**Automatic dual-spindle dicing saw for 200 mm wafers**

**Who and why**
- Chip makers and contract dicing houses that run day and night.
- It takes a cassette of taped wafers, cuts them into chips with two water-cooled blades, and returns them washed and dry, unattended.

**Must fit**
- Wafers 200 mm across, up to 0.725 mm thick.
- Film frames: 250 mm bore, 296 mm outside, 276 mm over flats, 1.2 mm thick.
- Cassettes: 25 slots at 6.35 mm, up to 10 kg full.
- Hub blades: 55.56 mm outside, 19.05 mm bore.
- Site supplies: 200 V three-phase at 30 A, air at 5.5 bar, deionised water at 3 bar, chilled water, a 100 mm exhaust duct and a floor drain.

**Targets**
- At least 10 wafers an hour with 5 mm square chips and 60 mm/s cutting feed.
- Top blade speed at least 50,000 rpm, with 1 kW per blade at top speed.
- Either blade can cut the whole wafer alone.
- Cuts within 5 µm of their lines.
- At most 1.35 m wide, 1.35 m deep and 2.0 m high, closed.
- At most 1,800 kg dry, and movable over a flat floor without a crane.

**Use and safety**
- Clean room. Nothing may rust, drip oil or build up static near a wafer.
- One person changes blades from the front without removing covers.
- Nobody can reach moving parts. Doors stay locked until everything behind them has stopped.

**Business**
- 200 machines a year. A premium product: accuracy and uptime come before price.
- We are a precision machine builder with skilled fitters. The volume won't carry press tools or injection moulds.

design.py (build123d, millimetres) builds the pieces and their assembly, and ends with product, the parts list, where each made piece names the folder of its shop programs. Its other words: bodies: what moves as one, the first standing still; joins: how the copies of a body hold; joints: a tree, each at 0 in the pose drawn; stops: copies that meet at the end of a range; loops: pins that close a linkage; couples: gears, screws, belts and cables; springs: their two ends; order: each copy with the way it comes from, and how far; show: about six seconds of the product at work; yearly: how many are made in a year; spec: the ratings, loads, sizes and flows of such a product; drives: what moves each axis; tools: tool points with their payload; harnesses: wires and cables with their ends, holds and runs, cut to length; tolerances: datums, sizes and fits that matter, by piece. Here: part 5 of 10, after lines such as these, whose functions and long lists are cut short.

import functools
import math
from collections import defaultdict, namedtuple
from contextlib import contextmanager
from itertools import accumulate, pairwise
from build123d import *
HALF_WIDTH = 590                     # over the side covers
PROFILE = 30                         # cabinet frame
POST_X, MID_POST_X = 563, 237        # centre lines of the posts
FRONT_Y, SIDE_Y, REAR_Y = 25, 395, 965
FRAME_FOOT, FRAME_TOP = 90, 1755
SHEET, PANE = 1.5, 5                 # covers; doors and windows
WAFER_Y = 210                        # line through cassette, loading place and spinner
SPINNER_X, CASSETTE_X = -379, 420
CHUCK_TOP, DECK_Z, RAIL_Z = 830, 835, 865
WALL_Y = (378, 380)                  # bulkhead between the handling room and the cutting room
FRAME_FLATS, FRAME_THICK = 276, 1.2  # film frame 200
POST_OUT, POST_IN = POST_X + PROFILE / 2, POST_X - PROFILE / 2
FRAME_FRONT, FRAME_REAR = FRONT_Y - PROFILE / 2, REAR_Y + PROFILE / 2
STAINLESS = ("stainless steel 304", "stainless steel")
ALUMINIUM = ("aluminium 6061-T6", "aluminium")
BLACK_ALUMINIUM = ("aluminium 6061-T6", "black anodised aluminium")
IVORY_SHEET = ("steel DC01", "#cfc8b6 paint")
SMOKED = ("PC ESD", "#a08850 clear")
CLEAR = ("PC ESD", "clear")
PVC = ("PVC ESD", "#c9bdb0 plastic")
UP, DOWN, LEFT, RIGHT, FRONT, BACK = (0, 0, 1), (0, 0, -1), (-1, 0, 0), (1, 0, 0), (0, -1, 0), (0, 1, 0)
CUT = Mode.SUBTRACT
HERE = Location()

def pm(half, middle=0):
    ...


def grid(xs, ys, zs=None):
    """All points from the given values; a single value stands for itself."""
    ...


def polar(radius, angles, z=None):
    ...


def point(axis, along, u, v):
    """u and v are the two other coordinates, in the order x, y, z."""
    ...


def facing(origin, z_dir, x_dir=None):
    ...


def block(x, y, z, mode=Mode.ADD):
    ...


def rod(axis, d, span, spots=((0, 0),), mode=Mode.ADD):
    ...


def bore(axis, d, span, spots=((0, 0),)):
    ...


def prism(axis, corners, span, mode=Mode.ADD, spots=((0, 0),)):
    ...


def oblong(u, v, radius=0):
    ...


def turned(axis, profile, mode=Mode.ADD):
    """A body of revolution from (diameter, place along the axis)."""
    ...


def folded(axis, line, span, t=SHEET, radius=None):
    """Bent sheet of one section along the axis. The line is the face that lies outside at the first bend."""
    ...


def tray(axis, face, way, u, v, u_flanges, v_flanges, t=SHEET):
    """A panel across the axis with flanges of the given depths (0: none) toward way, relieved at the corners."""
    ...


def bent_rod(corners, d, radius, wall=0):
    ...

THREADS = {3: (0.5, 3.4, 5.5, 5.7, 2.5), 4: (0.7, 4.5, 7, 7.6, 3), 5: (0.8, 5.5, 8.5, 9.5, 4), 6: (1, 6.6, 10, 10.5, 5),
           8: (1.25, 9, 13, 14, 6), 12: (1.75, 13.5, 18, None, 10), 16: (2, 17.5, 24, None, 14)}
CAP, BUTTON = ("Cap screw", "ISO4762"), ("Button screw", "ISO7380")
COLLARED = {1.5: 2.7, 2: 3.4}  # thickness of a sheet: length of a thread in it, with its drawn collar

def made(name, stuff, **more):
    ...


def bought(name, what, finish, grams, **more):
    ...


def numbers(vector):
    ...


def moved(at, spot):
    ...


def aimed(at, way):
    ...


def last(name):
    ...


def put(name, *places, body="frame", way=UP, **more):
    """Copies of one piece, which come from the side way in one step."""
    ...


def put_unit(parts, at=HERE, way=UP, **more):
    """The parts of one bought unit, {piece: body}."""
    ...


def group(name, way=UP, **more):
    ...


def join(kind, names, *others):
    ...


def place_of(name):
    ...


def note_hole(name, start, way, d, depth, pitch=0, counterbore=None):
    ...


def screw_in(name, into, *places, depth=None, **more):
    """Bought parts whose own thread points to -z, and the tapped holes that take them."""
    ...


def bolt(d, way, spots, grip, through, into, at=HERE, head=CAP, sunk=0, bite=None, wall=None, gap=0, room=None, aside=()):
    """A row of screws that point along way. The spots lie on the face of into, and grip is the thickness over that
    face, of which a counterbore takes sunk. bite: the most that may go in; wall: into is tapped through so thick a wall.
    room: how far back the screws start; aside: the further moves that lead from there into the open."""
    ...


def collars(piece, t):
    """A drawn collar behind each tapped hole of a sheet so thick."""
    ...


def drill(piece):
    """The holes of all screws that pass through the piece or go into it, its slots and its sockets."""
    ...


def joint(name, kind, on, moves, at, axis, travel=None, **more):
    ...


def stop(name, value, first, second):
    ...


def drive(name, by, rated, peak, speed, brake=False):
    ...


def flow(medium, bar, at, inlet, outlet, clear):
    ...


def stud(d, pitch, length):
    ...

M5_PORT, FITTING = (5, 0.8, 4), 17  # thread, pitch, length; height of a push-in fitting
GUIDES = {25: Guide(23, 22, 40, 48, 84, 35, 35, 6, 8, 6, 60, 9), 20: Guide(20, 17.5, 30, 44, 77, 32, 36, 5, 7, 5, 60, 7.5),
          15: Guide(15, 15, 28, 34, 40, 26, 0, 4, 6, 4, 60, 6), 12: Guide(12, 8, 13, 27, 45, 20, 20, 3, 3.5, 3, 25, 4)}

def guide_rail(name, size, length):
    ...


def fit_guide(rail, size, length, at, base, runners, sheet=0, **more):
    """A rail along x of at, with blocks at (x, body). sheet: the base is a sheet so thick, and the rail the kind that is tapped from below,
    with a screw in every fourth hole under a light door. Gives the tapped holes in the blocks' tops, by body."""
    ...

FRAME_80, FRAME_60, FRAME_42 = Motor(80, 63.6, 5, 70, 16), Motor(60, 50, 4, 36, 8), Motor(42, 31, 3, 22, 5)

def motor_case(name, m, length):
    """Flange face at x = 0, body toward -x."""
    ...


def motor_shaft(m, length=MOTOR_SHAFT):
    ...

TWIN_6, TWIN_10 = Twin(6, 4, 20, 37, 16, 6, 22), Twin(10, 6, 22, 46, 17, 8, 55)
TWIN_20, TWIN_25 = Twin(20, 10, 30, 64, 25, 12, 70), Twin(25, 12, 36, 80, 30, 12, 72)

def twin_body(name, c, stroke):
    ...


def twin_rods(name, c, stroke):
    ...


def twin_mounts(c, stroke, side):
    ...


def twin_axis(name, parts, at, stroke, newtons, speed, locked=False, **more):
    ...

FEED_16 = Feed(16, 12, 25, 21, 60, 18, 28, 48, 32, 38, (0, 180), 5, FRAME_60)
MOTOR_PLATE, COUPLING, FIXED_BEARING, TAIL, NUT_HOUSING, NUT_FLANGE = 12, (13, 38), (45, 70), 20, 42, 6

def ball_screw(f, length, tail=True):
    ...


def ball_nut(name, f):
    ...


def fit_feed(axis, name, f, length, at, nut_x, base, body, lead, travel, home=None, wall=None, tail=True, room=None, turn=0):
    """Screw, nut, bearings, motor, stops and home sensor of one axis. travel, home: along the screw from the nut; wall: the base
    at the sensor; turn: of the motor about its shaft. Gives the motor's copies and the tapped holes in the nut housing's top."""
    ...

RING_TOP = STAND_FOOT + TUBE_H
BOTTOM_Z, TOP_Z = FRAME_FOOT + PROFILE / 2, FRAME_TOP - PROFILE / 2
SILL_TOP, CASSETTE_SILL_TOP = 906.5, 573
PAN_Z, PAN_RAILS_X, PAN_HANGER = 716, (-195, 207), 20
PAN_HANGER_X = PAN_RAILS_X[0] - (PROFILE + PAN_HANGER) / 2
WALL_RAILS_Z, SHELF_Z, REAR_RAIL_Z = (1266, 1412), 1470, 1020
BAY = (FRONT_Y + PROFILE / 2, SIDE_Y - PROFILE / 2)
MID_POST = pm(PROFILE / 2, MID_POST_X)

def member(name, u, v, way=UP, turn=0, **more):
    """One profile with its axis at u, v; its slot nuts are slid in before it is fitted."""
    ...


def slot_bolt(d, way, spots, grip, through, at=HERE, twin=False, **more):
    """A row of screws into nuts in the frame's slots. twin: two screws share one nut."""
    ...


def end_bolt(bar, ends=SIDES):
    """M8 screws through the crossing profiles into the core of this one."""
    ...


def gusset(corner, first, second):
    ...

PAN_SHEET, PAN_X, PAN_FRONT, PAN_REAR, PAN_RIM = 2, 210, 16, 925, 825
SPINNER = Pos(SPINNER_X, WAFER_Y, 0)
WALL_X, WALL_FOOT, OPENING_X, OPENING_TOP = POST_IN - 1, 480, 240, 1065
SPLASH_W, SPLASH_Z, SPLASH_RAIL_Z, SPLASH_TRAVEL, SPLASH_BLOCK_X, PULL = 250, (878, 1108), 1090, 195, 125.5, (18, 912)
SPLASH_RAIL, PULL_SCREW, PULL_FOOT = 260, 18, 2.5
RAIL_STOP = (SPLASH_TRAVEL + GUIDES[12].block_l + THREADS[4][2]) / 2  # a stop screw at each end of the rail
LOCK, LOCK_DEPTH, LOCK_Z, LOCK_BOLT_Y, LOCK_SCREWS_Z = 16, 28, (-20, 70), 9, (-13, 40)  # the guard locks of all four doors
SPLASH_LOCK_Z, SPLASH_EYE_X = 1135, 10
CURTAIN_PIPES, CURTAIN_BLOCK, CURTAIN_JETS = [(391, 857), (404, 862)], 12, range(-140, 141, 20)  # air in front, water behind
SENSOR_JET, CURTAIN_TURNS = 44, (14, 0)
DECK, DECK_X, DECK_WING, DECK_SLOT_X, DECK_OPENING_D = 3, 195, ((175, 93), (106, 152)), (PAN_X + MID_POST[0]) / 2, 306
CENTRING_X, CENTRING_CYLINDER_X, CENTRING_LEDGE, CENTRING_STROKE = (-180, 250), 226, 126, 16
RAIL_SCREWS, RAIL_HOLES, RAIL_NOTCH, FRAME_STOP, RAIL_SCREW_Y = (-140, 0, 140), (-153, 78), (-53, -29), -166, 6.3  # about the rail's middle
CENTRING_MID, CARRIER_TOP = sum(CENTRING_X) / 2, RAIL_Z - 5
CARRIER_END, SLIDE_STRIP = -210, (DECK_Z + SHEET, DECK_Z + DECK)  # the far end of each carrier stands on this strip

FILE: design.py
@made("Rear rail carrier", STAINLESS)
def make_rear_rail_carrier():
    lug = pm(TWIN_10.wide / 2 + 1, CENTRING_CYLINDER_X)
    with BuildPart() as carrier:
        folded("x", [(0, -21), (0, 0), (20, 0)], lug, 3)
        prism("z", [(CENTRING_X[0], 0), (lug[0] - 4, 0), (lug[0] - 4, 8, 1.5), (lug[0], 8), (lug[0], 20), (CENTRING_X[0], 20)], (-3, 0))
        folded("y", [(CARRIER_END, SLIDE_STRIP[1] - CARRIER_TOP), (CARRIER_END, 0), (CENTRING_X[0], 0)], (0, 20), 3)
        drill("Rear rail carrier")
    return carrier.part


@made("Front rail carrier", STAINLESS)
def make_front_rail_carrier():
    with BuildPart() as carrier:
        add(make_rear_rail_carrier())
        mirror(about=Plane.XZ, mode=Mode.REPLACE)
    return carrier.part


@bought("Slide strip", "self-adhesive antistatic UHMW-PE slide strip 16 x 1.5", "white plastic", 8, material="UHMW-PE ESD")
def make_slide_strip():
    with BuildPart() as strip:
        block(pm(8, CARRIER_END + 2), pm(CENTRING_LEDGE + CENTRING_STROKE + 24, WAFER_Y), SLIDE_STRIP)
    return strip.part


@made("Centring rail", BLACK_ALUMINIUM)
def make_centring_rail():
    fence = (FRAME_FLATS + 1.5) / 2 - CENTRING_LEDGE  # frame slots for film frame 200
    with BuildPart() as rail:
        prism("x", [(0, 0), (20, 0), (20, 12), (fence + 2, 12), (fence, 10), (fence, 5), (0, 5)], pm(CENTRING_X[1] - CENTRING_MID))
        bore("z", 8, (0, 5), grid(RAIL_HOLES, RAIL_SCREW_Y))
        block(RAIL_NOTCH, (0, 20), (7, 12), CUT)
        drill("Centring rail")
    return rail.part


def fit_cassette_sensor(at, sheet, thick, **more):
    sensor, = put("Cassette sensor", at, way=aimed(at, UP))
    bolt(3, UP, grid(pm(11), 0, 0), thick, sheet, sensor, at, BUTTON, **more)


def fit_bulkhead():
    with group("water curtain", path=[(0, -12, 0), (0, 0, 950)]):
        reach = PAN_X - PAN_SHEET
        posts = put("Curtain inlet block", Pos(CURTAIN_BLOCK / 2 - reach, 0, 0))
        pipes = put("Curtain pipe", *[Pos(0, *spot) * Rot(turn, 0, 0) for spot, turn in zip(CURTAIN_PIPES, CURTAIN_TURNS)], way=RIGHT)
        posts += put("Curtain end block", Pos(reach - CURTAIN_BLOCK / 2, 0, 0), way=RIGHT)
        join("glue", pipes, *posts)
        screw_in("Fitting M5 6", posts[0], *[facing((-reach, y, z), LEFT) for y, z in CURTAIN_PIPES], depth=CURTAIN_BLOCK / 2)
    for medium, bar, spot in zip(("air", "water"), (5, 3), CURTAIN_PIPES):
        flow(medium, bar, HERE, (-reach - 8, *spot), (CURTAIN_JETS[-1], *spot), 2.5)
    for side, way, trough, post in ((1, LEFT, "Right trough", posts[1]), (-1, RIGHT, "Left trough", posts[0])):
        bolt(4, way, grid(side * reach, [y for y, _ in CURTAIN_PIPES], PAN_RIM - 9), PAN_SHEET, trough, post, head=BUTTON, wall=CURTAIN_BLOCK,
             aside=[(side * 40, 0, 0), (0, -15, 0), (0, 0, 950)])
    with group("bulkhead", travel=1300):
        put("Bulkhead", Pos(0, WALL_Y[0], 0))
        deck_rail = member("Deck rail", MID_POST_X, DECK_Z - PROFILE / 2, FRONT)
        bolt(8, FRONT, [(MID_POST_X, WALL_Y[0], DECK_Z - PROFILE / 2)], 2, "Bulkhead", deck_rail, bite=23)
        fit_cassette_sensor(CASSETTE_SENSOR, "Bulkhead", 2)
        for side, name in ((1, "right splash door"), (-1, "left splash door")):
            at = facing((side * (SPLASH_BLOCK_X + SPLASH_TRAVEL / 2), WALL_Y[1], SPLASH_RAIL_Z), BACK, (side, 0, 0))
            tops = fit_guide("Splash door rail", 12, SPLASH_RAIL, at, "Bulkhead", [(-SPLASH_TRAVEL / 2, name)], sheet=2)[name]
            buffers = bolt(4, DOWN, grid(pm(RAIL_STOP), 0, GUIDES[12].rail_h), 0, (), last("Splash door rail"), at, bite=6, wall=GUIDES[12].rail_h)
            door = Pos(side * SPLASH_BLOCK_X, WALL_Y[1] + GUIDES[12].top + PANE / 2, SPLASH_RAIL_Z) * Rot(0, 0, 90 - 90 * side)
            put("Splash door", door, body=name, way=BACK)
            tongue = put("Splash door tongue", Pos(side * SPLASH_BLOCK_X, WALL_Y[1], SPLASH_RAIL_Z), body=name, way=BACK)
            for upper in (False, True):
                bolt(3, FRONT, [spot for spot in tops if (spot[2] > SPLASH_RAIL_Z) == upper], PANE + 2 * upper, tongue * upper, "Guide block 12",
                     head=CAP if upper else BUTTON, bite=3)
            at = Pos(side * (SPLASH_BLOCK_X - SPLASH_EYE_X + LOCK_BOLT_Y), WALL_Y[1] + LOCK / 2, SPLASH_LOCK_Z) * Rot(0, 0, 90 * side)
            lock, = put("Door interlock", at, path=[(-side * 20, 0, 0), (0, 60, 0)])
            bolt(4, (side, 0, 0), grid(-side * LOCK / 2, LOCK_DEPTH - 7, LOCK_SCREWS_Z), 2, "Bulkhead", lock, at, BUTTON, bite=6, wall=LOCK / 2 - 0.5)
            pull = facing((side * PULL[0], WALL_Y[1] + GUIDES[12].top, PULL[1]), FRONT, RIGHT)
            ring, = put("Ring pull", pull, body=name, way=FRONT)
            for spot in grid(0, pm(PULL_SCREW), PULL_FOOT):
                note_hole(ring, moved(pull, spot), BACK, THREADS[3][1], PULL_FOOT)
                put("Button screw M3x8", pull * Pos(*spot), body=name, way=FRONT, travel=10)
            joint(name, "slide", "frame", name, numbers(door.position), (side, 0, 0), (0, SPLASH_TRAVEL))
            for value, buffer in zip((0, SPLASH_TRAVEL), buffers):
                stop(name, value, "Guide block 12", buffer)
    for z in (*WALL_RAILS_Z, TOP_Z):
        end_bolt(member("Cross rail", SIDE_Y, z))
    slot_bolt(4, BACK, grid(pm(450), WALL_Y[1], TOP_Z), 2, "Bulkhead")
    end_bolt(deck_rail, [-1])
    at = facing(point("y", WALL_Y[1], *CENTRING_VALVES), BACK, DOWN)
    put("Centring valves", at, path=[(0, 130, 0), (350, 0, 0)])
    bolt(3, UP, island_ears("Centring valves"), 2, "Bulkhead", "Centring valves", at, BUTTON, bite=3, wall=3)
    for x in pm(POST_X):
        end_bolt(member("Side rail", x, SHELF_Z - PROFILE / 2))


def fit_decks():
    put("Spinner deck", Pos(0, 0, DECK_Z), path=[(0, 0, 100), (35, 0, 0), (0, -400, 0)])
    slot_bolt(4, DOWN, grid(-POST_X, pm(130, WAFER_Y), DECK_Z), SHEET, "Spinner deck")
    join("glue", put("Slide strip"), "Spinner deck")
    put("Centring deck", Pos(0, 0, DECK_Z))
    slot_bolt(4, DOWN, grid(MID_POST_X, pm(152, WAFER_Y), DECK_Z), DECK, "Centring deck")
    for side, hand in ((1, "Rear"), (-1, "Front")):
        name, ledge, outward = f"{hand.lower()} centring rail", WAFER_Y + side * CENTRING_LEDGE, (0, side, 0)
        at = facing((CENTRING_CYLINDER_X, ledge, DECK_Z + DECK + TWIN_10.thick / 2), (0, -side, 0), (side, 0, 0))
        with group(name):
            cylinder = put_unit({"Centring cylinder": "frame", "Centring cylinder rods": name}, at)
            carrier, = put(f"{hand} rail carrier", Pos(0, ledge, CARRIER_TOP), body=name, way=outward)
            bolt(3, UP, grid(pm(18), 0, 0), 3, carrier, cylinder[1], at, BUTTON, wall=TWIN_10.plate)
            rail = Pos(CENTRING_MID, ledge, CARRIER_TOP) * Rot(0, 0, 90 - 90 * side)
            put("Centring rail", rail, body=name)
            bolt(3, DOWN, grid(RAIL_SCREWS, RAIL_SCREW_Y, 0), 5, last("Centring rail"), carrier, rail, BUTTON, sunk=2, bite=3, wall=3)
            if side > 0:  # its head stops a frame that overruns
                bolt(3, DOWN, [(FRAME_STOP, RAIL_SCREW_Y, 0)], 5, last("Centring rail"), carrier, rail, wall=3)
        bolt(3, FRONT, twin_mounts(TWIN_10, CENTRING_STROKE, -1), TWIN_10.thick, cylinder[0], "Centring deck", at, BUTTON, sunk=3.4, bite=3, wall=DECK)
        twin_axis(name, cylinder, at, CENTRING_STROKE, 50, 100)


# ---------------------------------------------------------------- transfer arms
# Origin of the arms' pieces: over the spinner's axis
HANDLER_X, HANDLER_Z, HANDLER = (-490, 185), (1188, 1482), 12
HANDLER_FACE = WALL_Y[0] - HANDLER
ARM_RAIL_SEAT = HANDLER_FACE + 1.5
ARM_RAIL, ARM_SCREW, ARM_NUT_X = 660, 655, -25
LOWER_RAIL_Z, LOWER_SCREW_Z, UPPER_RAIL_Z, UPPER_SCREW_Z = 1302, 1232, 1450, 1370
CARRIAGE_BACK = HANDLER_FACE - FEED_16.high - FEED_16.under - WAFER_Y
CARRIAGE_FRONT, CARRIAGE_PAD = CARRIAGE_BACK - 10, ARM_RAIL_SEAT - GUIDES[20].top - WAFER_Y
LOWER_TRAVEL, LOWER_STROKE, UPPER_STROKE, JAW_STROKE = 475, 60, 130, 4
PICK_Z, CUP, CUP_X, HAND = CHUCK_TOP - 5, 14, 97, 8  # the cups meet a frame on its rests 2.2 before their stroke ends
HAND_LID, HAND_GROOVE, HAND_PORT, HAND_SCREW_X = 2.5, 1.5, (-55, 12), 25  # the vacuum runs in a groove under a bonded lid
LOWER_HAND_Z, UPPER_HAND_Z = PICK_Z + LOWER_STROKE + CUP, PICK_Z + UPPER_STROKE + CUP
LOWER_CYLINDER_Z, TONGUE_Z, POST_Y = 1045, (934, 942), (141, 151)
SHIELD_D, SHIELD_Z, SHIELD_SKIRT, NECK_Z, UPPER_PLATE = 308, (983, 986), 12, (1396, 1417), 15
GRIP_STROKE, JAW_TIP, GRIPPER_FACE = 39, 195, 155  # the cylinder's middle stop; at its full stroke the jaws stay over the swing of the chuck's clamp
JAW_Z = RAIL_Z + GRIP_STROKE
JAW, JAW_TONGUE = 2, 20  # the open jaws pass between the frames of a cassette, 6.35 apart
LOOP_BAR_X, LOOP_BAR_Y, LOOP_BAR_Z, LOOP_BAR, UPPER_LUG_Z = (-500, -130), 292, (1355, 1380), 3, UPPER_RAIL_Z + 53


@made("Handler plate", BLACK_ALUMINIUM)
def make_handler_plate():
    with BuildPart() as plate:
        block(HANDLER_X, (0, HANDLER), HANDLER_Z)
        for z in (LOWER_RAIL_Z, UPPER_RAIL_Z):  # each rail lies on the lower edge of its seat
            block(HANDLER_X, (0, ARM_RAIL_SEAT - HANDLER_FACE), (z - GUIDES[20].rail_w / 2, z + GUIDES[20].rail_w / 2 + 2), CUT)
        drill("Handler plate")
    return plate.part


@bought("Arm rail", "profile rail guide size 20", "steel", 1460)
def make_arm_rail():
    return guide_rail("Arm rail", 20, ARM_RAIL)


@bought("Arm ball screw", "rolled ball screw 16 x 16", "steel", 900)
def make_arm_ball_screw():
    return ball_screw(FEED_16, ARM_SCREW)


@bought("Arm ball nut", "rolled ball screw 16 x 16", "steel", 170)
def make_arm_ball_nut():
    return ball_nut("Arm ball nut", FEED_16)


@bought("Arm motor", "stepper motor 60, 0.8 N m 24 V 35 W, with encoder", "black paint", 650)
def make_arm_motor():
    return motor_case("Arm motor", FRAME_60, 50)


@bought("Arm motor shaft", "stepper motor 60, 0.8 N m 24 V 35 W, with encoder", "steel", 30)
def make_arm_motor_shaft():
    return motor_shaft(FRAME_60)


@made("Lower carriage", ALUMINIUM)
def make_lower_carriage():
    with BuildPart() as plate:
        block(pm(50), (CARRIAGE_FRONT, CARRIAGE_PAD), pm(23, LOWER_RAIL_Z))
        prism("y", [(-50, LOWER_RAIL_Z), (-50, LOWER_SCREW_Z - 30), (-32, LOWER_CYLINDER_Z + 16, 5), (32, LOWER_CYLINDER_Z + 16, 5),
                    (50, LOWER_SCREW_Z - 30), (50, LOWER_RAIL_Z)], (CARRIAGE_FRONT, CARRIAGE_BACK))
        drill("Lower carriage")
    return plate.part


@made("Upper carriage", ALUMINIUM)
def make_upper_carriage():
    with BuildPart() as plate:
        block(pm(50), (CARRIAGE_FRONT, CARRIAGE_PAD), pm(23, UPPER_RAIL_Z))
        block(pm(50), (CARRIAGE_FRONT, CARRIAGE_BACK), (UPPER_SCREW_Z - 28, UPPER_LUG_Z))
        drill("Upper carriage")
    return plate.part


@made("Loop bar", STAINLESS)
def make_loop_bar():
    """Reaches in front of the carriages and holds the fixed end of the lower arm's loop."""
    leg, tip = LOOP_BAR_X
    with BuildPart() as bar:
        folded("z", [(leg + 32, HANDLER_FACE), (leg, HANDLER_FACE), (leg, LOOP_BAR_Y), (tip, LOOP_BAR_Y)], LOOP_BAR_Z, LOOP_BAR, 4)
        drill("Loop bar")
    return bar.part


@bought("Lower cylinder", "three-position twin-rod air cylinder bore 20 stroke 60 with a middle stop at 39, rod lock and reed switches", "aluminium", 430)
def make_lower_cylinder():
    return twin_body("Lower cylinder", TWIN_20, LOWER_STROKE)


@bought("Lower cylinder rods", "three-position twin-rod air cylinder bore 20 stroke 60 with a middle stop at 39, rod lock and reed switches", "stainless steel", 190)
def make_lower_cylinder_rods():
    return twin_rods("Lower cylinder rods", TWIN_20, LOWER_STROKE)


@bought("Upper cylinder", "twin-rod air cylinder bore 20 stroke 130 with rod lock and reed switches", "aluminium", 590)
def make_upper_cylinder():
    return twin_body("Upper cylinder", TWIN_20, UPPER_STROKE)


@bought("Upper cylinder rods", "twin-rod air cylinder bore 20 stroke 130 with rod lock and reed switches", "stainless steel", 260)
def make_upper_cylinder_rods():
    return twin_rods("Upper cylinder rods", TWIN_20, UPPER_STROKE)


@made("Lower arm post", ALUMINIUM)
def make_lower_arm_post():
    top = LOWER_CYLINDER_Z
    with BuildPart() as post:
        prism("x", [(POST_Y[0], TONGUE_Z[1]), (POST_Y[1], TONGUE_Z[1]), (POST_Y[1], top), (CARRIAGE_BACK + 2, top), (CARRIAGE_BACK + 2, top - 12),
                    (POST_Y[0], top - 12, 10)], pm(32))
        drill("Lower arm post")
    return post.part


@made("Lower arm", ALUMINIUM)
def make_lower_arm():
    foot = LOWER_HAND_Z + HAND
    with BuildPart() as arm:
        prism("x", [(-20, foot), (20, foot), (20, TONGUE_Z[0], 10), (POST_Y[1], TONGUE_Z[0]), (POST_Y[1], TONGUE_Z[1]), (-20, TONGUE_Z[1])], pm(32))
        drill("Lower arm")
    return arm.part


def hand_outline():
    near, far = CUP_X - 10, CUP_X + 10
    half = [(near, -20, 8), (near, -far, 8), (far, -far, 8), (far, far, 8), (near, far, 8), (near, 20, 8)]
    return half + [(-x, -y, r) for x, y, r in half]


@made("Hand", ALUMINIUM)
def make_hand():
    top = HAND - HAND_LID
    with BuildPart() as hand:
        prism("z", hand_outline(), (0, top))
        with BuildSketch(Plane.XY.offset(top)):
            with Locations(*grid(pm(CUP_X), 0)):
                SlotCenterToCenter(2 * CUP_X, 7, rotation=90)
            with Locations((0, HAND_PORT[1])):
                Rectangle(2 * CUP_X, 7)
        extrude(amount=-HAND_GROOVE, mode=CUT)
        drill("Hand")
    return hand.part


@made("Hand lid", ALUMINIUM)
def make_hand_lid():
    with BuildPart() as lid:
        prism("z", hand_outline(), (HAND - HAND_LID, HAND))
        drill("Hand lid")
    return lid.part


@bought("Suction cup", "suction cup 12 on a hollow M5 stud, conductive NBR", "black plastic", 3, threads=stud(*M5_PORT))
def make_suction_cup():
    with BuildPart() as cup:
        turned("z", [(2, -4), (5, -4), (5, 0), (9, 0), (9, 5), (6, 5), (6, CUP - 3), (12, CUP), (10.5, CUP), (2, CUP - 2)])
    return cup.part


@bought("Hand elbow", "push-in elbow M5 for tube 4", "#d8d8d2 plastic", 3, threads=stud(5, 0.8, HAND_LID))
def make_hand_elbow():
    with BuildPart() as elbow:
        turned("z", [(0, -HAND_LID), (5, -HAND_LID), (5, 0), (9, 0), (9, 12), (0, 12)])
        rod("y", 8, (0, 16), [(0, 7)])
        bore("z", 2.5, (-HAND_LID, 7))
        bore("y", 4, (-1.5, 16), [(0, 7)])
    return elbow.part


@made("Gripper body", STAINLESS)
def make_gripper_body():
    foot, back, top = LOWER_HAND_Z + HAND, GRIPPER_FACE - 10, JAW_Z + 41
    with BuildPart() as body:
        prism("y", [(CUP_X - 33, foot), (back, foot, 4.5), (back, JAW_Z - JAW), (JAW_TIP, JAW_Z - JAW), (JAW_TIP, JAW_Z - 1), (JAW_TIP - 2, JAW_Z),
                    (GRIPPER_FACE, JAW_Z), (GRIPPER_FACE, top), (back, top), (back, foot + 8, 4.5), (CUP_X - 33, foot + 8)], pm(15))
        drill("Gripper body")
    return body.part


@made("Gripper jaw", STAINLESS)
def make_gripper_jaw():
    with BuildPart() as jaw:
        prism("y", [(GRIPPER_FACE + 2, 0), (JAW_TIP - 1, 0), (JAW_TIP, 1), (JAW_TIP, 5), (GRIPPER_FACE + 2, 5)], pm(20))
        block((JAW_TIP - JAW_TONGUE, JAW_TIP), pm(20), (JAW, 5), CUT)
        drill("Gripper jaw")
    return jaw.part


@bought("Gripper cylinder", "twin-rod air cylinder bore 6 stroke 4 with reed switch", "aluminium", 38)
def make_gripper_cylinder():
    return twin_body("Gripper cylinder", TWIN_6, JAW_STROKE)


@bought("Gripper cylinder rods", "twin-rod air cylinder bore 6 stroke 4 with reed switch", "stainless steel", 12)
def make_gripper_cylinder_rods():
    return twin_rods("Gripper cylinder rods", TWIN_6, JAW_STROKE)


@made("Upper arm neck", ALUMINIUM)
def make_upper_arm_neck():
    with BuildPart() as neck:
        block(pm(50), (TWIN_20.thick / 2 + UPPER_PLATE, CARRIAGE_FRONT), NECK_Z)
        drill("Upper arm neck")
    return neck.part


@made("Upper arm", ALUMINIUM)
def make_upper_arm():
    foot = SHIELD_Z[1] + 16
    with BuildPart() as arm:
        prism("y", [(-50, NECK_Z[1]), (-50, foot + 200), (-32, foot, 5), (32, foot, 5), (50, foot + 200), (50, NECK_Z[1])],
              (TWIN_20.thick / 2, TWIN_20.thick / 2 + UPPER_PLATE))
        drill("Upper arm")
    return arm.part


def shield_outline(inset=0):
    with BuildSketch() as disc:
        Circle(SHIELD_D / 2 - inset)
        Rectangle(SHIELD_D, FRAME_FLATS + 4 - 2 * inset, mode=Mode.INTERSECT)  # flats that pass between the centring rails
        fillet(disc.vertices(), 20 - inset)
    return disc.sketch


@made("Spinner shield", PVC)
def make_spinner_shield():
    """With the hand down it is the bowl's lid, and the exhaust draws air inward under its skirt."""
    span = (0, SHIELD_Z[1] - SHIELD_Z[0])
    with BuildPart() as shield:
        extrude(shield_outline(), span[1])
        extrude(shield_outline(), -SHIELD_SKIRT)
        extrude(shield_outline(4), -SHIELD_SKIRT, mode=CUT)
        prism("z", oblong(pm(34), pm(18), 4), (UPPER_HAND_Z + HAND - SHIELD_Z[0], 0))  # seat of the hand
        prism("z", oblong(pm(6, HAND_PORT[0]), (HAND_PORT[1] - 6, HAND_PORT[1] + 40), 4), span, CUT)  # for the hand's tube
        drill("Spinner shield")
    return shield.part


def fit_hand(z, body):
    at = SPINNER * Pos(0, 0, z)
    with group(f"{body} plate", DOWN):
        plates = put("Hand", at, body=body) + put("Hand lid", at, body=body)
        join("glue", *plates)
        screw_in("Hand elbow", plates[1], at * Pos(*HAND_PORT, HAND), depth=HAND_LID)
        screw_in("Suction cup", plates[0], *[at * facing(spot, DOWN) for spot in grid(pm(CUP_X), pm(CUP_X), 0)], depth=HAND - HAND_LID - HAND_GROOVE)
    return plates


@contextmanager
def arm_axis(name, carriage, rail_z, screw_z, travel):
    """Guide and screw of one arm, and then its carriage with all that is built on it."""
    middle = HANDLER_X[1] - ARM_RAIL / 2
    tops = fit_guide("Arm rail", 20, ARM_RAIL, facing((middle, ARM_RAIL_SEAT, rail_z), FRONT, RIGHT), "Handler plate", [(SPINNER_X - middle, name)],
                     wall=WALL_Y[0] - ARM_RAIL_SEAT)[name]
    flange = HANDLER_X[1] + MOTOR_PLATE
    at = facing((flange, HANDLER_FACE - FEED_16.high, screw_z), FRONT, LEFT)
    motor, nut = fit_feed(name, "Arm", FEED_16, ARM_SCREW, at, flange - SPINNER_X - ARM_NUT_X, "Handler plate", name, 16, (-travel, 0),
                          home=0, wall=HANDLER)
    note_hole(last("Bulkhead"), place_of(last("Home sensor")).position, BACK, 12, HANDLER + 2)
    with group(name, FRONT, travel=400):
        put(carriage, SPINNER, body=name)
        yield
    bolt(5, BACK, tops, CARRIAGE_PAD - CARRIAGE_FRONT, carriage, "Guide block 20", sunk=8, bite=7)
    bolt(5, BACK, nut, CARRIAGE_BACK - CARRIAGE_FRONT, carriage, "Nut housing 16", bite=7)
    joint(name, "slide", "frame", name, (SPINNER_X, HANDLER_FACE, rail_z), RIGHT, (0, travel))
    drive(name, motor, 280, 280, 400)


def fit_arms():
    put("Handler plate", Pos(0, HANDLER_FACE, 0), way=FRONT)
    slot_bolt(6, BACK, grid((-330, 60), WALL_Y[1], WALL_RAILS_Z), HANDLER + 2, ("Handler plate", "Bulkhead"), head=CAP)
    with arm_axis("lower arm", "Lower carriage", LOWER_RAIL_Z, LOWER_SCREW_Z, LOWER_TRAVEL):
        at = SPINNER * Pos(0, CARRIAGE_BACK + TWIN_20.thick / 2, LOWER_CYLINDER_Z)
        cylinder = put_unit({"Lower cylinder": "lower arm", "Lower cylinder rods": "lower hand"}, at, BACK)
        bolt(5, FRONT, twin_mounts(TWIN_20, LOWER_STROKE, -1), TWIN_20.thick, cylinder[0], "Lower carriage", at, wall=10)
        fit_island("Lower arm valves", SPINNER * facing((0, CARRIAGE_FRONT, LOWER_VALVES_Z), FRONT, UP), "Lower carriage", 10)
        put("Lower arm post", SPINNER, body="lower hand", way=DOWN)
        bolt(5, UP, grid(pm(25), 0, 0), 12, "Lower arm post", cylinder[1], at, wall=TWIN_20.plate)
        put("Lower arm", SPINNER, body="lower hand", way=DOWN)
        bolt(4, UP, grid(pm(16), sum(POST_Y) / 2, TONGUE_Z[1]), 8, "Lower arm", "Lower arm post", SPINNER, sunk=4)
        hand = fit_hand(LOWER_HAND_Z, "lower hand")
        bolt(5, UP, grid(pm(HAND_SCREW_X), 0, LOWER_HAND_Z + HAND), HAND, hand, "Lower arm", SPINNER)
        put("Gripper body", SPINNER, body="lower hand")
        bolt(4, UP, grid((CUP_X - 26, CUP_X - 12), 0, LOWER_HAND_Z + HAND), HAND, hand, "Gripper body", SPINNER, wall=8)
        jaw_at = SPINNER * facing((GRIPPER_FACE + TWIN_6.thick / 2, 0, JAW_Z + JAW_STROKE + 5), UP, BACK)
        with group("gripper", RIGHT):
            gripper = put_unit({"Gripper cylinder": "lower hand", "Gripper cylinder rods": "gripper"}, jaw_at)
            put("Gripper jaw", SPINNER * Pos(0, 0, JAW_Z + JAW_STROKE), body="gripper", way=DOWN)
            bolt(3, UP, grid(pm(14.5), 0, 0), 5, "Gripper jaw", gripper[1], jaw_at, BUTTON, sunk=2, wall=TWIN_6.plate)
        bolt(3, BACK, twin_mounts(TWIN_6, JAW_STROKE, 1), TWIN_6.thick, gripper[0], "Gripper body", jaw_at, BUTTON, sunk=5, wall=10)
    twin_axis("lower hand", cylinder, at, LOWER_STROKE, 230, 150, locked=True, after={"lower arm": -SPINNER_X})
    twin_axis("gripper", gripper, jaw_at, JAW_STROKE, 28, 50)

    with arm_axis("upper arm", "Upper carriage", UPPER_RAIL_Z, UPPER_SCREW_Z, -SPINNER_X):
        put("Upper arm neck", SPINNER, body="upper arm", way=FRONT)
        bolt(6, FRONT, grid(pm(35), CARRIAGE_FRONT, sum(NECK_Z) / 2), 10, "Upper carriage", "Upper arm neck", SPINNER)
    put("Loop bar", way=FRONT)
    bolt(4, BACK, grid(LOOP_BAR_X[0] + 22, HANDLER_FACE, pm(6, sum(LOOP_BAR_Z) / 2)), LOOP_BAR, "Loop bar", "Handler plate", head=BUTTON, wall=HANDLER,
         aside=[(0, 0, 40), (0, -400, 0)])
    fit_handler_hood()
    with group("upper hand", FRONT, travel=420):
        put("Upper arm", SPINNER, body="upper arm")
        at = SPINNER * Pos(0, 0, SHIELD_Z[1])
        cylinder = put_unit({"Upper cylinder": "upper arm", "Upper cylinder rods": "upper hand"}, at, FRONT)
        bolt(5, BACK, twin_mounts(TWIN_20, UPPER_STROKE, 1), TWIN_20.thick, cylinder[0], "Upper arm", at, wall=UPPER_PLATE)
        fit_island("Upper arm valves", SPINNER * facing((0, TWIN_20.thick / 2, UPPER_VALVES_Z), FRONT, UP), "Upper arm", UPPER_PLATE)
        put("Spinner shield", SPINNER * Pos(0, 0, SHIELD_Z[0]), body="upper hand", way=DOWN)
        hand = fit_hand(UPPER_HAND_Z, "upper hand")
        bolt(5, UP, grid(pm(HAND_SCREW_X), 0, 0), SHIELD_Z[1] - UPPER_HAND_Z, (*hand, "Spinner shield"), cylinder[1], at, wall=TWIN_20.plate)
    bolt(6, BACK, grid(pm(35), TWIN_20.thick / 2 + UPPER_PLATE, sum(NECK_Z) / 2), UPPER_PLATE, "Upper arm", "Upper arm neck", SPINNER, bite=15)
    twin_axis("upper hand", cylinder, at, UPPER_STROKE, 230, 150, locked=True,
              after={"upper arm": -SPINNER_X, "rear centring rail": CENTRING_STROKE, "front centring rail": CENTRING_STROKE})


# ---------------------------------------------------------------- ivory hood over the arms' drives
ARM_HOOD_X, ARM_HOOD_FRONT, ARM_HOOD_TOP, CHEEK_LIP, PANEL_EDGE = (-546, 251), 248, 1742, 37, 25
LOWER_PANEL, MIDDLE_PANEL, UPPER_PANEL = (1187, 1389), (1424, 1486), (1490, ARM_HOOD_TOP - 0.5)
CHEEK_MID, CHEEK_HALF = (ARM_HOOD_TOP + LOWER_PANEL[0]) / 2, (ARM_HOOD_TOP - LOWER_PANEL[0]) / 2
# The flanges of each panel hook behind the right cheek's lip, and its left end is screwed on from the front
PANEL_HOOK, PANEL_FLANGE, PANEL_SCREW_X = 10, 12, ARM_HOOD_X[0] + 28
PANEL_X = (PANEL_SCREW_X - 8, ARM_HOOD_X[1] - PANEL_EDGE)
BETWEEN_CHEEKS = (ARM_HOOD_X[0] + CHEEK_LIP + PANEL_HOOK + 2, ARM_HOOD_X[1] - CHEEK_LIP - 1)


@made("Hood cheek", IVORY_SHEET)
def make_hood_cheek():
    depth = WALL_Y[0] - ARM_HOOD_FRONT
    with BuildPart() as cheek:
        folded("z", [(-20, depth), (0, depth), (0, SHEET), (-CHEEK_LIP, SHEET)], pm(CHEEK_HALF))
        collars("Hood cheek", SHEET)
        drill("Hood cheek")
    return cheek.part


def hood_panel(name, span):
    with BuildPart() as panel:
        folded("x", [(PANEL_FLANGE, span[0]), (0, span[0]), (0, span[1]), (PANEL_FLANGE, span[1])], BETWEEN_CHEEKS)
        block(PANEL_X, (0, SHEET), (span[0] + 3.3, span[1] - 3.3))
        for z in (span[0], span[1] - SHEET):
            block((0, BETWEEN_CHEEKS[1] + PANEL_HOOK), (3.3, PANEL_FLANGE), (z, z + SHEET))
        drill(name)
    return panel.part


@made("Hood lower panel", IVORY_SHEET)
def make_hood_lower_panel():
    return hood_panel("Hood lower panel", LOWER_PANEL)


@made("Hood middle panel", IVORY_SHEET)
def make_hood_middle_panel():
    return hood_panel("Hood middle panel", MIDDLE_PANEL)


@made("Hood upper panel", IVORY_SHEET)
def make_hood_upper_panel():
    return hood_panel("Hood upper panel", UPPER_PANEL)


@made("Hood top", IVORY_SHEET)
def make_hood_top():
    front, rear = PANEL_FLANGE + 1, WALL_Y[0] - ARM_HOOD_FRONT - 3
    with BuildPart() as top:
        folded("x", [(front, ARM_HOOD_TOP - 20), (front, ARM_HOOD_TOP), (rear, ARM_HOOD_TOP)], (ARM_HOOD_X[0] + SHEET, ARM_HOOD_X[1] - SHEET))
        collars("Hood top", SHEET)
        drill("Hood top")
    return top.part


@bought("Ready lamp", "ribbed indicator lamp 38 x 70, 24 V 2 W", "#3f8a62 plastic", 60)
def make_ready_lamp():
    with BuildPart() as lamp:
        rod("z", 38, pm(35), [(0, -21)])
        fillet(lamp.edges().filter_by(GeomType.CIRCLE), 5)
        bore("z", 3, pm(35), [(x, y - 21) for x, y in polar(19, range(180, 361, 45))])
        block(pm(9), (-6, 0), pm(28))
        drill("Ready lamp")
    return lamp.part


@made("Card holder", CLEAR)
def make_card_holder():
    with BuildPart() as pane:
        prism("y", oblong(pm(75), pm(105), 3), (-3, 0))
    return pane.part

def fit_handler_hood():
    face = Pos(0, ARM_HOOD_FRONT, 0)
    with group("arm hood", path=[(18, 0, 0), (0, -400, 0)]):  # TIG welded
        cheeks = put("Hood cheek", face * Pos(ARM_HOOD_X[1], 0, CHEEK_MID), face * Pos(ARM_HOOD_X[0], 0, CHEEK_MID) * Rot(0, 180, 0))
        join("weld", put("Hood top", face), *cheeks)
    bolt(3, FRONT, grid((ARM_HOOD_X[0] + 12, ARM_HOOD_X[1] - 12), WALL_Y[0], pm(235, CHEEK_MID)), 2, "Bulkhead", "Hood cheek",
         head=BUTTON, bite=3, wall=COLLARED[SHEET], room=45)
    for level, (foot, top) in (("lower", LOWER_PANEL), ("middle", MIDDLE_PANEL), ("upper", UPPER_PANEL)):
        with group(f"{level} panel", path=[(-PANEL_HOOK - 1, 0, 0), (0, -400, 0)]):
            panel, = put(f"Hood {level} panel", face)
            if level == "upper":
                lamp = face * Pos(-222, 0, 1660)
                put("Ready lamp", lamp, way=FRONT)
                bolt(3, FRONT, grid(0, 0, pm(18)), SHEET, panel, "Ready lamp", lamp, BUTTON)
                join("glue", put("Card holder", face * Pos(-355, 0, 1620), way=FRONT), panel)
        bolt(3, BACK, grid(PANEL_SCREW_X, SHEET, (foot + 10, top - 10)), SHEET, panel, cheeks[1], face, BUTTON, bite=3.5, wall=COLLARED[SHEET])


# ---------------------------------------------------------------- sills, doors and the cassette bay
CONSOLE_X, CONSOLE_FRONT, CONSOLE_BACK = (-595, -155), -110, FRAME_FRONT - 2
SILL_FACE, GLAZING_TOP, GLAZING_BEND = 49, 1751, 15
TRACK_X, TRACK, TRACK_GROOVE = (-515, 240), 6, 4
SLIDING_DOOR_X, SLIDING_TRAVEL = (-515 + 5, -105), 345
PARTITION_X, DOOR_Y, PANE_X, HINGE_Y, HINGE_LEAF = MID_POST[1], 15, HALF_WIDTH - 2 - PANE, 165, 3
HANDLE_Z, HANDLE_PITCH, CASSETTE_HANDLE_X, SLIDING_HANDLE_X = 992, 160, 287, -120
LOCK_Y, INTERLOCKS_Z, DOOR_HINGES_Z, PANE_BLOCKS_Z = 25, (1362, 1374), (815, 1560), (640, 1035, 1380)
IONISER_X, IONISER_Y, IONISER_Z, IONISER_BEVEL = (264, 573), 120, (1453, 1715), 70
# One sensor looks across the lowered stage for a cassette. The other looks down past its mouth, and stops the elevator while a frame sticks out
CASSETTE_SENSOR, PROTRUSION_SENSOR = facing((CASSETTE_X + 100, WALL_Y[0], 690), FRONT, UP), facing((280, WAFER_Y, IONISER_Z[0]), DOWN, RIGHT)
# The door post is bolted to the frame by a foot behind the sill, and by a stay under the bay's roof
DOOR_POST_X, DOOR_POST_Y, POST_FOOT, POST_FOOT_X, SILL_RAIL_Z = (TRACK_X[1], PARTITION_X), (14, 44), 12, 170, SILL_TOP - SHEET - PROFILE / 2
POST_STAY_X, STAY_Z, STAY_NOSE_Y, STAY_SCREW_Y = (PARTITION_X + PANE, PARTITION_X + PANE + 46), pm(5, TOP_Z), (31, 55), 38
STAY_SCREWS_X = pm(16, sum(POST_STAY_X) / 2)
BLOWER = (sum(IONISER_X) / 2, 250, IONISER_Z[0] + SHEET)


@made("Middle sill", STAINLESS)
def make_middle_sill():
    with BuildPart() as sill:
        folded("x", [(0, -SILL_FACE), (0, 0), (BAY[0], 0)], (CONSOLE_X[1] + 1, PARTITION_X))
        block((-WALL_X, 0), (FRAME_FRONT, BAY[0]), (-SHEET, 0))
        drill("Middle sill")
    return sill.part


@made("Cassette sill", STAINLESS)
def make_cassette_sill():
    with BuildPart() as sill:
        tray("z", 0, -1, (PARTITION_X + 0.5, HALF_WIDTH), (0, BAY[1] - 1), (0, SILL_FACE), (SILL_FACE, 0))
        prism("z", oblong((0, POST_IN), (BAY[0], SIDE_Y), 3), (-SHEET, 0), CUT)
        drill("Cassette sill")
    return sill.part


@made("Elevator cover", STAINLESS)
def make_elevator_cover():
    with BuildPart() as cover:
        folded("z", [(MID_POST[0] + 2, BAY[0]), (WALL_X, BAY[0]), (WALL_X, WALL_Y[0] - 2)], (RING_TOP + 2, CASSETTE_SILL_TOP - 4))
        drill("Elevator cover")
    return cover.part


@made("Lower track", ("UHMW-PE ESD", "#8d8a80 plastic"))
def make_lower_track():
    with BuildPart() as track:
        block(TRACK_X, (FRAME_FRONT + 1, FRONT_Y + 7), (0, TRACK))
        block((SLIDING_DOOR_X[0], TRACK_X[1]), (DOOR_Y - 0.3, DOOR_Y + PANE + 0.3), (TRACK - TRACK_GROOVE, TRACK), CUT)
        prism("z", oblong(pm(2.3, SLIDING_DOOR_X[0] + 2.3), (DOOR_Y - 2.2, DOOR_Y + PANE + 2.2), 2.2), (TRACK - TRACK_GROOVE, TRACK), CUT)
        drill("Lower track")
    return track.part


@made("Upper track", ("UHMW-PE ESD", "#cfc8b6 plastic"))
def make_upper_track():
    floor = GLAZING_TOP - PANE - ARM_HOOD_TOP
    with BuildPart() as track:
        block(TRACK_X, (0, 26), (0, 12.5))
        block(TRACK_X, (0, 9), (floor - 0.1, floor + PANE + 0.4), CUT)
        drill("Upper track")
    return track.part


@made("Sliding door", ("PC ESD", "#c8c0a8 clear"))
def make_sliding_door():
    with BuildPart() as door:
        folded("x", [(DOOR_Y, SILL_TOP + TRACK - TRACK_GROOVE), (DOOR_Y, GLAZING_TOP), (ARM_HOOD_FRONT + 14.5, GLAZING_TOP)], SLIDING_DOOR_X, PANE, GLAZING_BEND)
        drill("Sliding door")
    return door.part


@bought("Door handle", "bow handle 160, 15 round", "black plastic", 70)
def make_door_handle():
    low, high = pm(HANDLE_PITCH / 2)
    with BuildPart() as handle:
        bent_rod([(0, 0, low), (0, -40, low), (0, -40, high), (0, 0, high)], 15, 22)
        drill("Door handle")
    return handle.part


@made("Door post", STAINLESS)
def make_door_post():
    with BuildPart() as post:
        block((TRACK_X[1] - PARTITION_X, 0), DOOR_POST_Y, (SILL_TOP, STAY_Z[0]))
        drill("Door post")
    return post.part


@made("Door post foot", STAINLESS)
def make_door_post_foot():
    (left, right), low, high = DOOR_POST_X, SILL_RAIL_Z - 12, SILL_TOP + 30
    with BuildPart() as foot:
        prism("y", [(POST_FOOT_X, low, 3), (right, low, 3), (right, SILL_TOP), (left, SILL_TOP), (left, high), (left - 6, high, 3), (left - 30, SILL_TOP, 6),
                    (POST_FOOT_X, SILL_TOP, 3)], (0, POST_FOOT))
        drill("Door post foot")
    return foot.part


@made("Door post stay", ALUMINIUM)
def make_door_post_stay():
    (left, right), (front, neck), nose = POST_STAY_X, STAY_NOSE_Y, DOOR_POST_X[0] + 0.5
    with BuildPart() as stay:
        prism("z", [(nose, front, 2), (left + 8, front, 6), (right, 250, 20), (right, WALL_Y[0]), (left, WALL_Y[0]), (left, neck, 4), (nose, neck, 2)], STAY_Z)
        drill("Door post stay")
    return stay.part


@made("Partition", SMOKED)
def make_partition():
    front, top = DOOR_Y, GLAZING_TOP - PANE
    with BuildPart() as pane:
        prism("x", [(front, CASSETTE_SILL_TOP), (WALL_Y[0], CASSETTE_SILL_TOP), (WALL_Y[0], top), (front, top)], (0, PANE))
        prism("x", oblong((0, STAY_NOSE_Y[1] + 6), (STAY_Z[0] - 1, GLAZING_TOP), 3), (0, PANE), CUT)  # for the door post's stay
        prism("x", oblong(pm(FRAME_FLATS / 2 + 10, WAFER_Y), (RAIL_Z - 15, RAIL_Z + 86), 8), (0, PANE), CUT)  # the frames pass here
        drill("Partition")
    return pane.part


@made("Cassette door", SMOKED)
def make_cassette_door():
    with BuildPart() as door:
        folded("x", [(DOOR_Y, CASSETTE_SILL_TOP + 4), (DOOR_Y, GLAZING_TOP), (HINGE_Y - 2, GLAZING_TOP)],
               (PARTITION_X + PANE + 1, PANE_X), PANE, GLAZING_BEND)
        drill("Cassette door")
    return door.part


@made("Cassette door side", SMOKED)
def make_cassette_door_side():
    foot = CASSETTE_SILL_TOP + 4
    with BuildPart() as pane:
        prism("x", [(DOOR_Y, foot), (HINGE_Y - 2, foot), (HINGE_Y - 2, GLAZING_TOP), (DOOR_Y, GLAZING_TOP, GLAZING_BEND + PANE)], (0, PANE))
        drill("Cassette door side")
    return pane.part


@made("Bay window", SMOKED)
def make_bay_window():
    with BuildPart() as pane:
        folded("y", [(PANE_X + PANE, CASSETTE_SILL_TOP), (PANE_X + PANE, GLAZING_TOP), (PARTITION_X, GLAZING_TOP)], (HINGE_Y + 2, WALL_Y[0]), PANE)
        drill("Bay window")
    return pane.part


@made("Window block", ALUMINIUM)
def make_window_block():
    with BuildPart() as cleat:
        block((-10, PANE_X - POST_X), (-15, 0), pm(12))
        drill("Window block")
    return cleat.part


def hinge_half(name, length, leaf, moving, lug=0):
    """Half of a hinge about x; leaf: its place in y and z. A lug of the fixed half stops the moving knuckle at a right angle."""
    whole, knuckle = pm(length / 2), length / 5
    with BuildPart() as half:
        block(whole, *leaf)
        bore("x", 5.3, whole)
        for span in [pm(knuckle - 0.05)] if moving else [(whole[0], -knuckle), (knuckle, whole[1])]:
            rod("x", 5, span)
            block(span, *leaf)
        if moving:
            bore("x", 2.55, whole)
        else:
            rod("x", 2.5, whole)
        if lug and moving:
            block(pm(lug / 2 + 0.2), pm(3), (0, 3), CUT)
        elif lug:
            block(pm(lug / 2), *leaf)
        drill(name)
    return half.part


@bought("Door hinge", "stainless friction butt hinge 50 x 40 with tapped leaves, 1 N m", "stainless steel", 26)
def make_door_hinge():
    return hinge_half("Door hinge", 50, ((0, 20), (-HINGE_LEAF, 0)), False)


@bought("Door hinge leaf", "stainless friction butt hinge 50 x 40 with tapped leaves, 1 N m", "stainless steel", 22)
def make_door_hinge_leaf():
    return hinge_half("Door hinge leaf", 50, ((-20, 0), (-HINGE_LEAF, 0)), True)


@bought("Door interlock", "guard lock with a coded tongue, 1000 N, locked by its spring, freed by its solenoid or a key, two safe outputs, 24 V 4 W",
        "black plastic", 140)
def make_door_interlock():
    """Origin: the mouth of the slit."""
    with BuildPart() as lock:
        prism("x", oblong((0, LOCK_DEPTH), LOCK_Z, 2), pm(LOCK / 2))
        block(pm(LOCK / 2), (0, 2 * LOCK_BOLT_Y), pm(2.5), CUT)
        bore("z", 6.4, pm(7), [(0, LOCK_BOLT_Y)])
        rod("z", 6, (3, 7), [(0, LOCK_BOLT_Y)])
        drill("Door interlock")
    return lock.part


@bought("Door tongue", "coded tongue of a guard lock, on a tapped foot", "black paint", 25)
def make_door_tongue():
    eye = LOCK_Y + LOCK_BOLT_Y - DOOR_Y - PANE
    with BuildPart() as tongue:
        prism("y", oblong(pm(7), pm(20), 2), (0, 4))
        prism("z", [(-7, 0), (7, 0), (7, eye + 7, 5), (-7, eye + 7, 5)], pm(1.5))
        bore("z", 7, pm(1.5), [(0, eye)])
        drill("Door tongue")
    return tongue.part


@bought("Cassette sensor", "flat laser sensor with background suppression, set from 100 to 600 mm, 24 V 0.5 W", "black plastic", 18)
def make_cassette_sensor():
    with BuildPart() as sensor:
        prism("z", oblong((-22, 16), pm(8), 1.5), (0, 10))
        bore("z", 6, (9.5, 10), grid(-17, pm(4)))
        drill("Cassette sensor")
    return sensor.part


@bought("Ioniser", "ionising blower 200 wide, 24 V 12 W", "#d9d6cc plastic", 900)
def make_ioniser():
    with BuildPart() as blower:
        prism("x", oblong(pm(40), (0, 70), 6), pm(115))
        block(pm(95), pm(24), (0, 8), CUT)
        drill("Ioniser")
    return blower.part


def ioniser_section():
    foot, top = IONISER_Z
    return [(WALL_Y[0], top), (IONISER_Y, top), (IONISER_Y, foot + IONISER_BEVEL), (IONISER_Y + IONISER_BEVEL, foot), (WALL_Y[0], foot)]


@made("Bay hood", IVORY_SHEET)
def make_bay_hood():
    with BuildPart() as hood:
        folded("x", [(WALL_Y[0], IONISER_Z[1] - 20), *ioniser_section(), (WALL_Y[0], IONISER_Z[0] + 20)], IONISER_X)
        for z in IONISER_Z:  # the blower's inlet and outlet
            prism("z", oblong(pm(3), pm(22), 2.5), pm(SHEET, z), CUT, grid([BLOWER[0] + 14 * k for k in range(-6, 7)], BLOWER[1]))
        collars("Bay hood", SHEET)
        drill("Bay hood")
    return hood.part


@made("Bay hood cheek", IVORY_SHEET)
def make_bay_hood_cheek():
    with BuildPart() as cheek:
        prism("x", [(*corner, 2 * SHEET) for corner in ioniser_section()], (0, SHEET))
    return cheek.part


def fit_handle(door, x, z, body):
    put("Door handle", Pos(x, DOOR_Y, z), body=body, way=FRONT)
    bolt(5, FRONT, grid(x, DOOR_Y, pm(HANDLE_PITCH / 2, z)), PANE, door, last("Door handle"), bite=11)


def fit_tongue(door, x, z, body):
    at = Pos(x, DOOR_Y + PANE, z)
    bolt(4, BACK, grid(0, 0, pm(13)), PANE, door, *put("Door tongue", at, body=body, way=BACK), at, BUTTON, bite=4, wall=4)


def fit_elevator_cover():
    put("Elevator cover", travel=500)
    slot_bolt(4, FRONT, [(MID_POST_X, BAY[0], 190), (500, BAY[0], CASSETTE_SILL_TOP - SHEET - PROFILE / 2)], SHEET, "Elevator cover")
    put("Cassette sill", Pos(0, 0, CASSETTE_SILL_TOP))
    top = CASSETTE_SILL_TOP - SHEET
    slot_bolt(4, DOWN, [(330, FRONT_Y, top), (POST_X, 320, top)], SHEET, "Cassette sill")


def fit_tracks():
    end_bolt(member("Bay rail", -POST_X, TOP_Z), [-1])
    gusset((-POST_X, BAY[1], FRAME_TOP - PROFILE), FRONT, DOWN)
    end_bolt(member("Sill rail", FRONT_Y, SILL_RAIL_Z, FRONT))
    put("Pan hanger", Pos(PAN_HANGER_X, FRONT_Y, 0), way=FRONT)
    bolt(8, DOWN, [(PAN_HANGER_X, FRONT_Y, SILL_TOP - SHEET - PROFILE)], PROFILE, "Sill rail", "Pan hanger", sunk=9, bite=20)
    slot_bolt(6, RIGHT, [(PAN_HANGER_X + PAN_HANGER / 2, FRONT_Y, PAN_Z - PROFILE / 2)], PAN_HANGER, "Pan hanger", head=CAP, sunk=8)
    put("Middle sill", Pos(0, 0, SILL_TOP))
    put("Lower track", Pos(0, 0, SILL_TOP))
    slot_bolt(4, DOWN, grid((-460, -130, 190), FRONT_Y, SILL_TOP - SHEET), TRACK + SHEET, ("Lower track", "Middle sill"), bite=5)
    put("Upper track", Pos(0, ARM_HOOD_FRONT + 6, ARM_HOOD_TOP))
    bolt(3, DOWN, grid((-460, -130, 190), ARM_HOOD_FRONT + 24, ARM_HOOD_TOP), 12.5, "Upper track", "Hood top", sunk=6, bite=4, wall=COLLARED[SHEET])
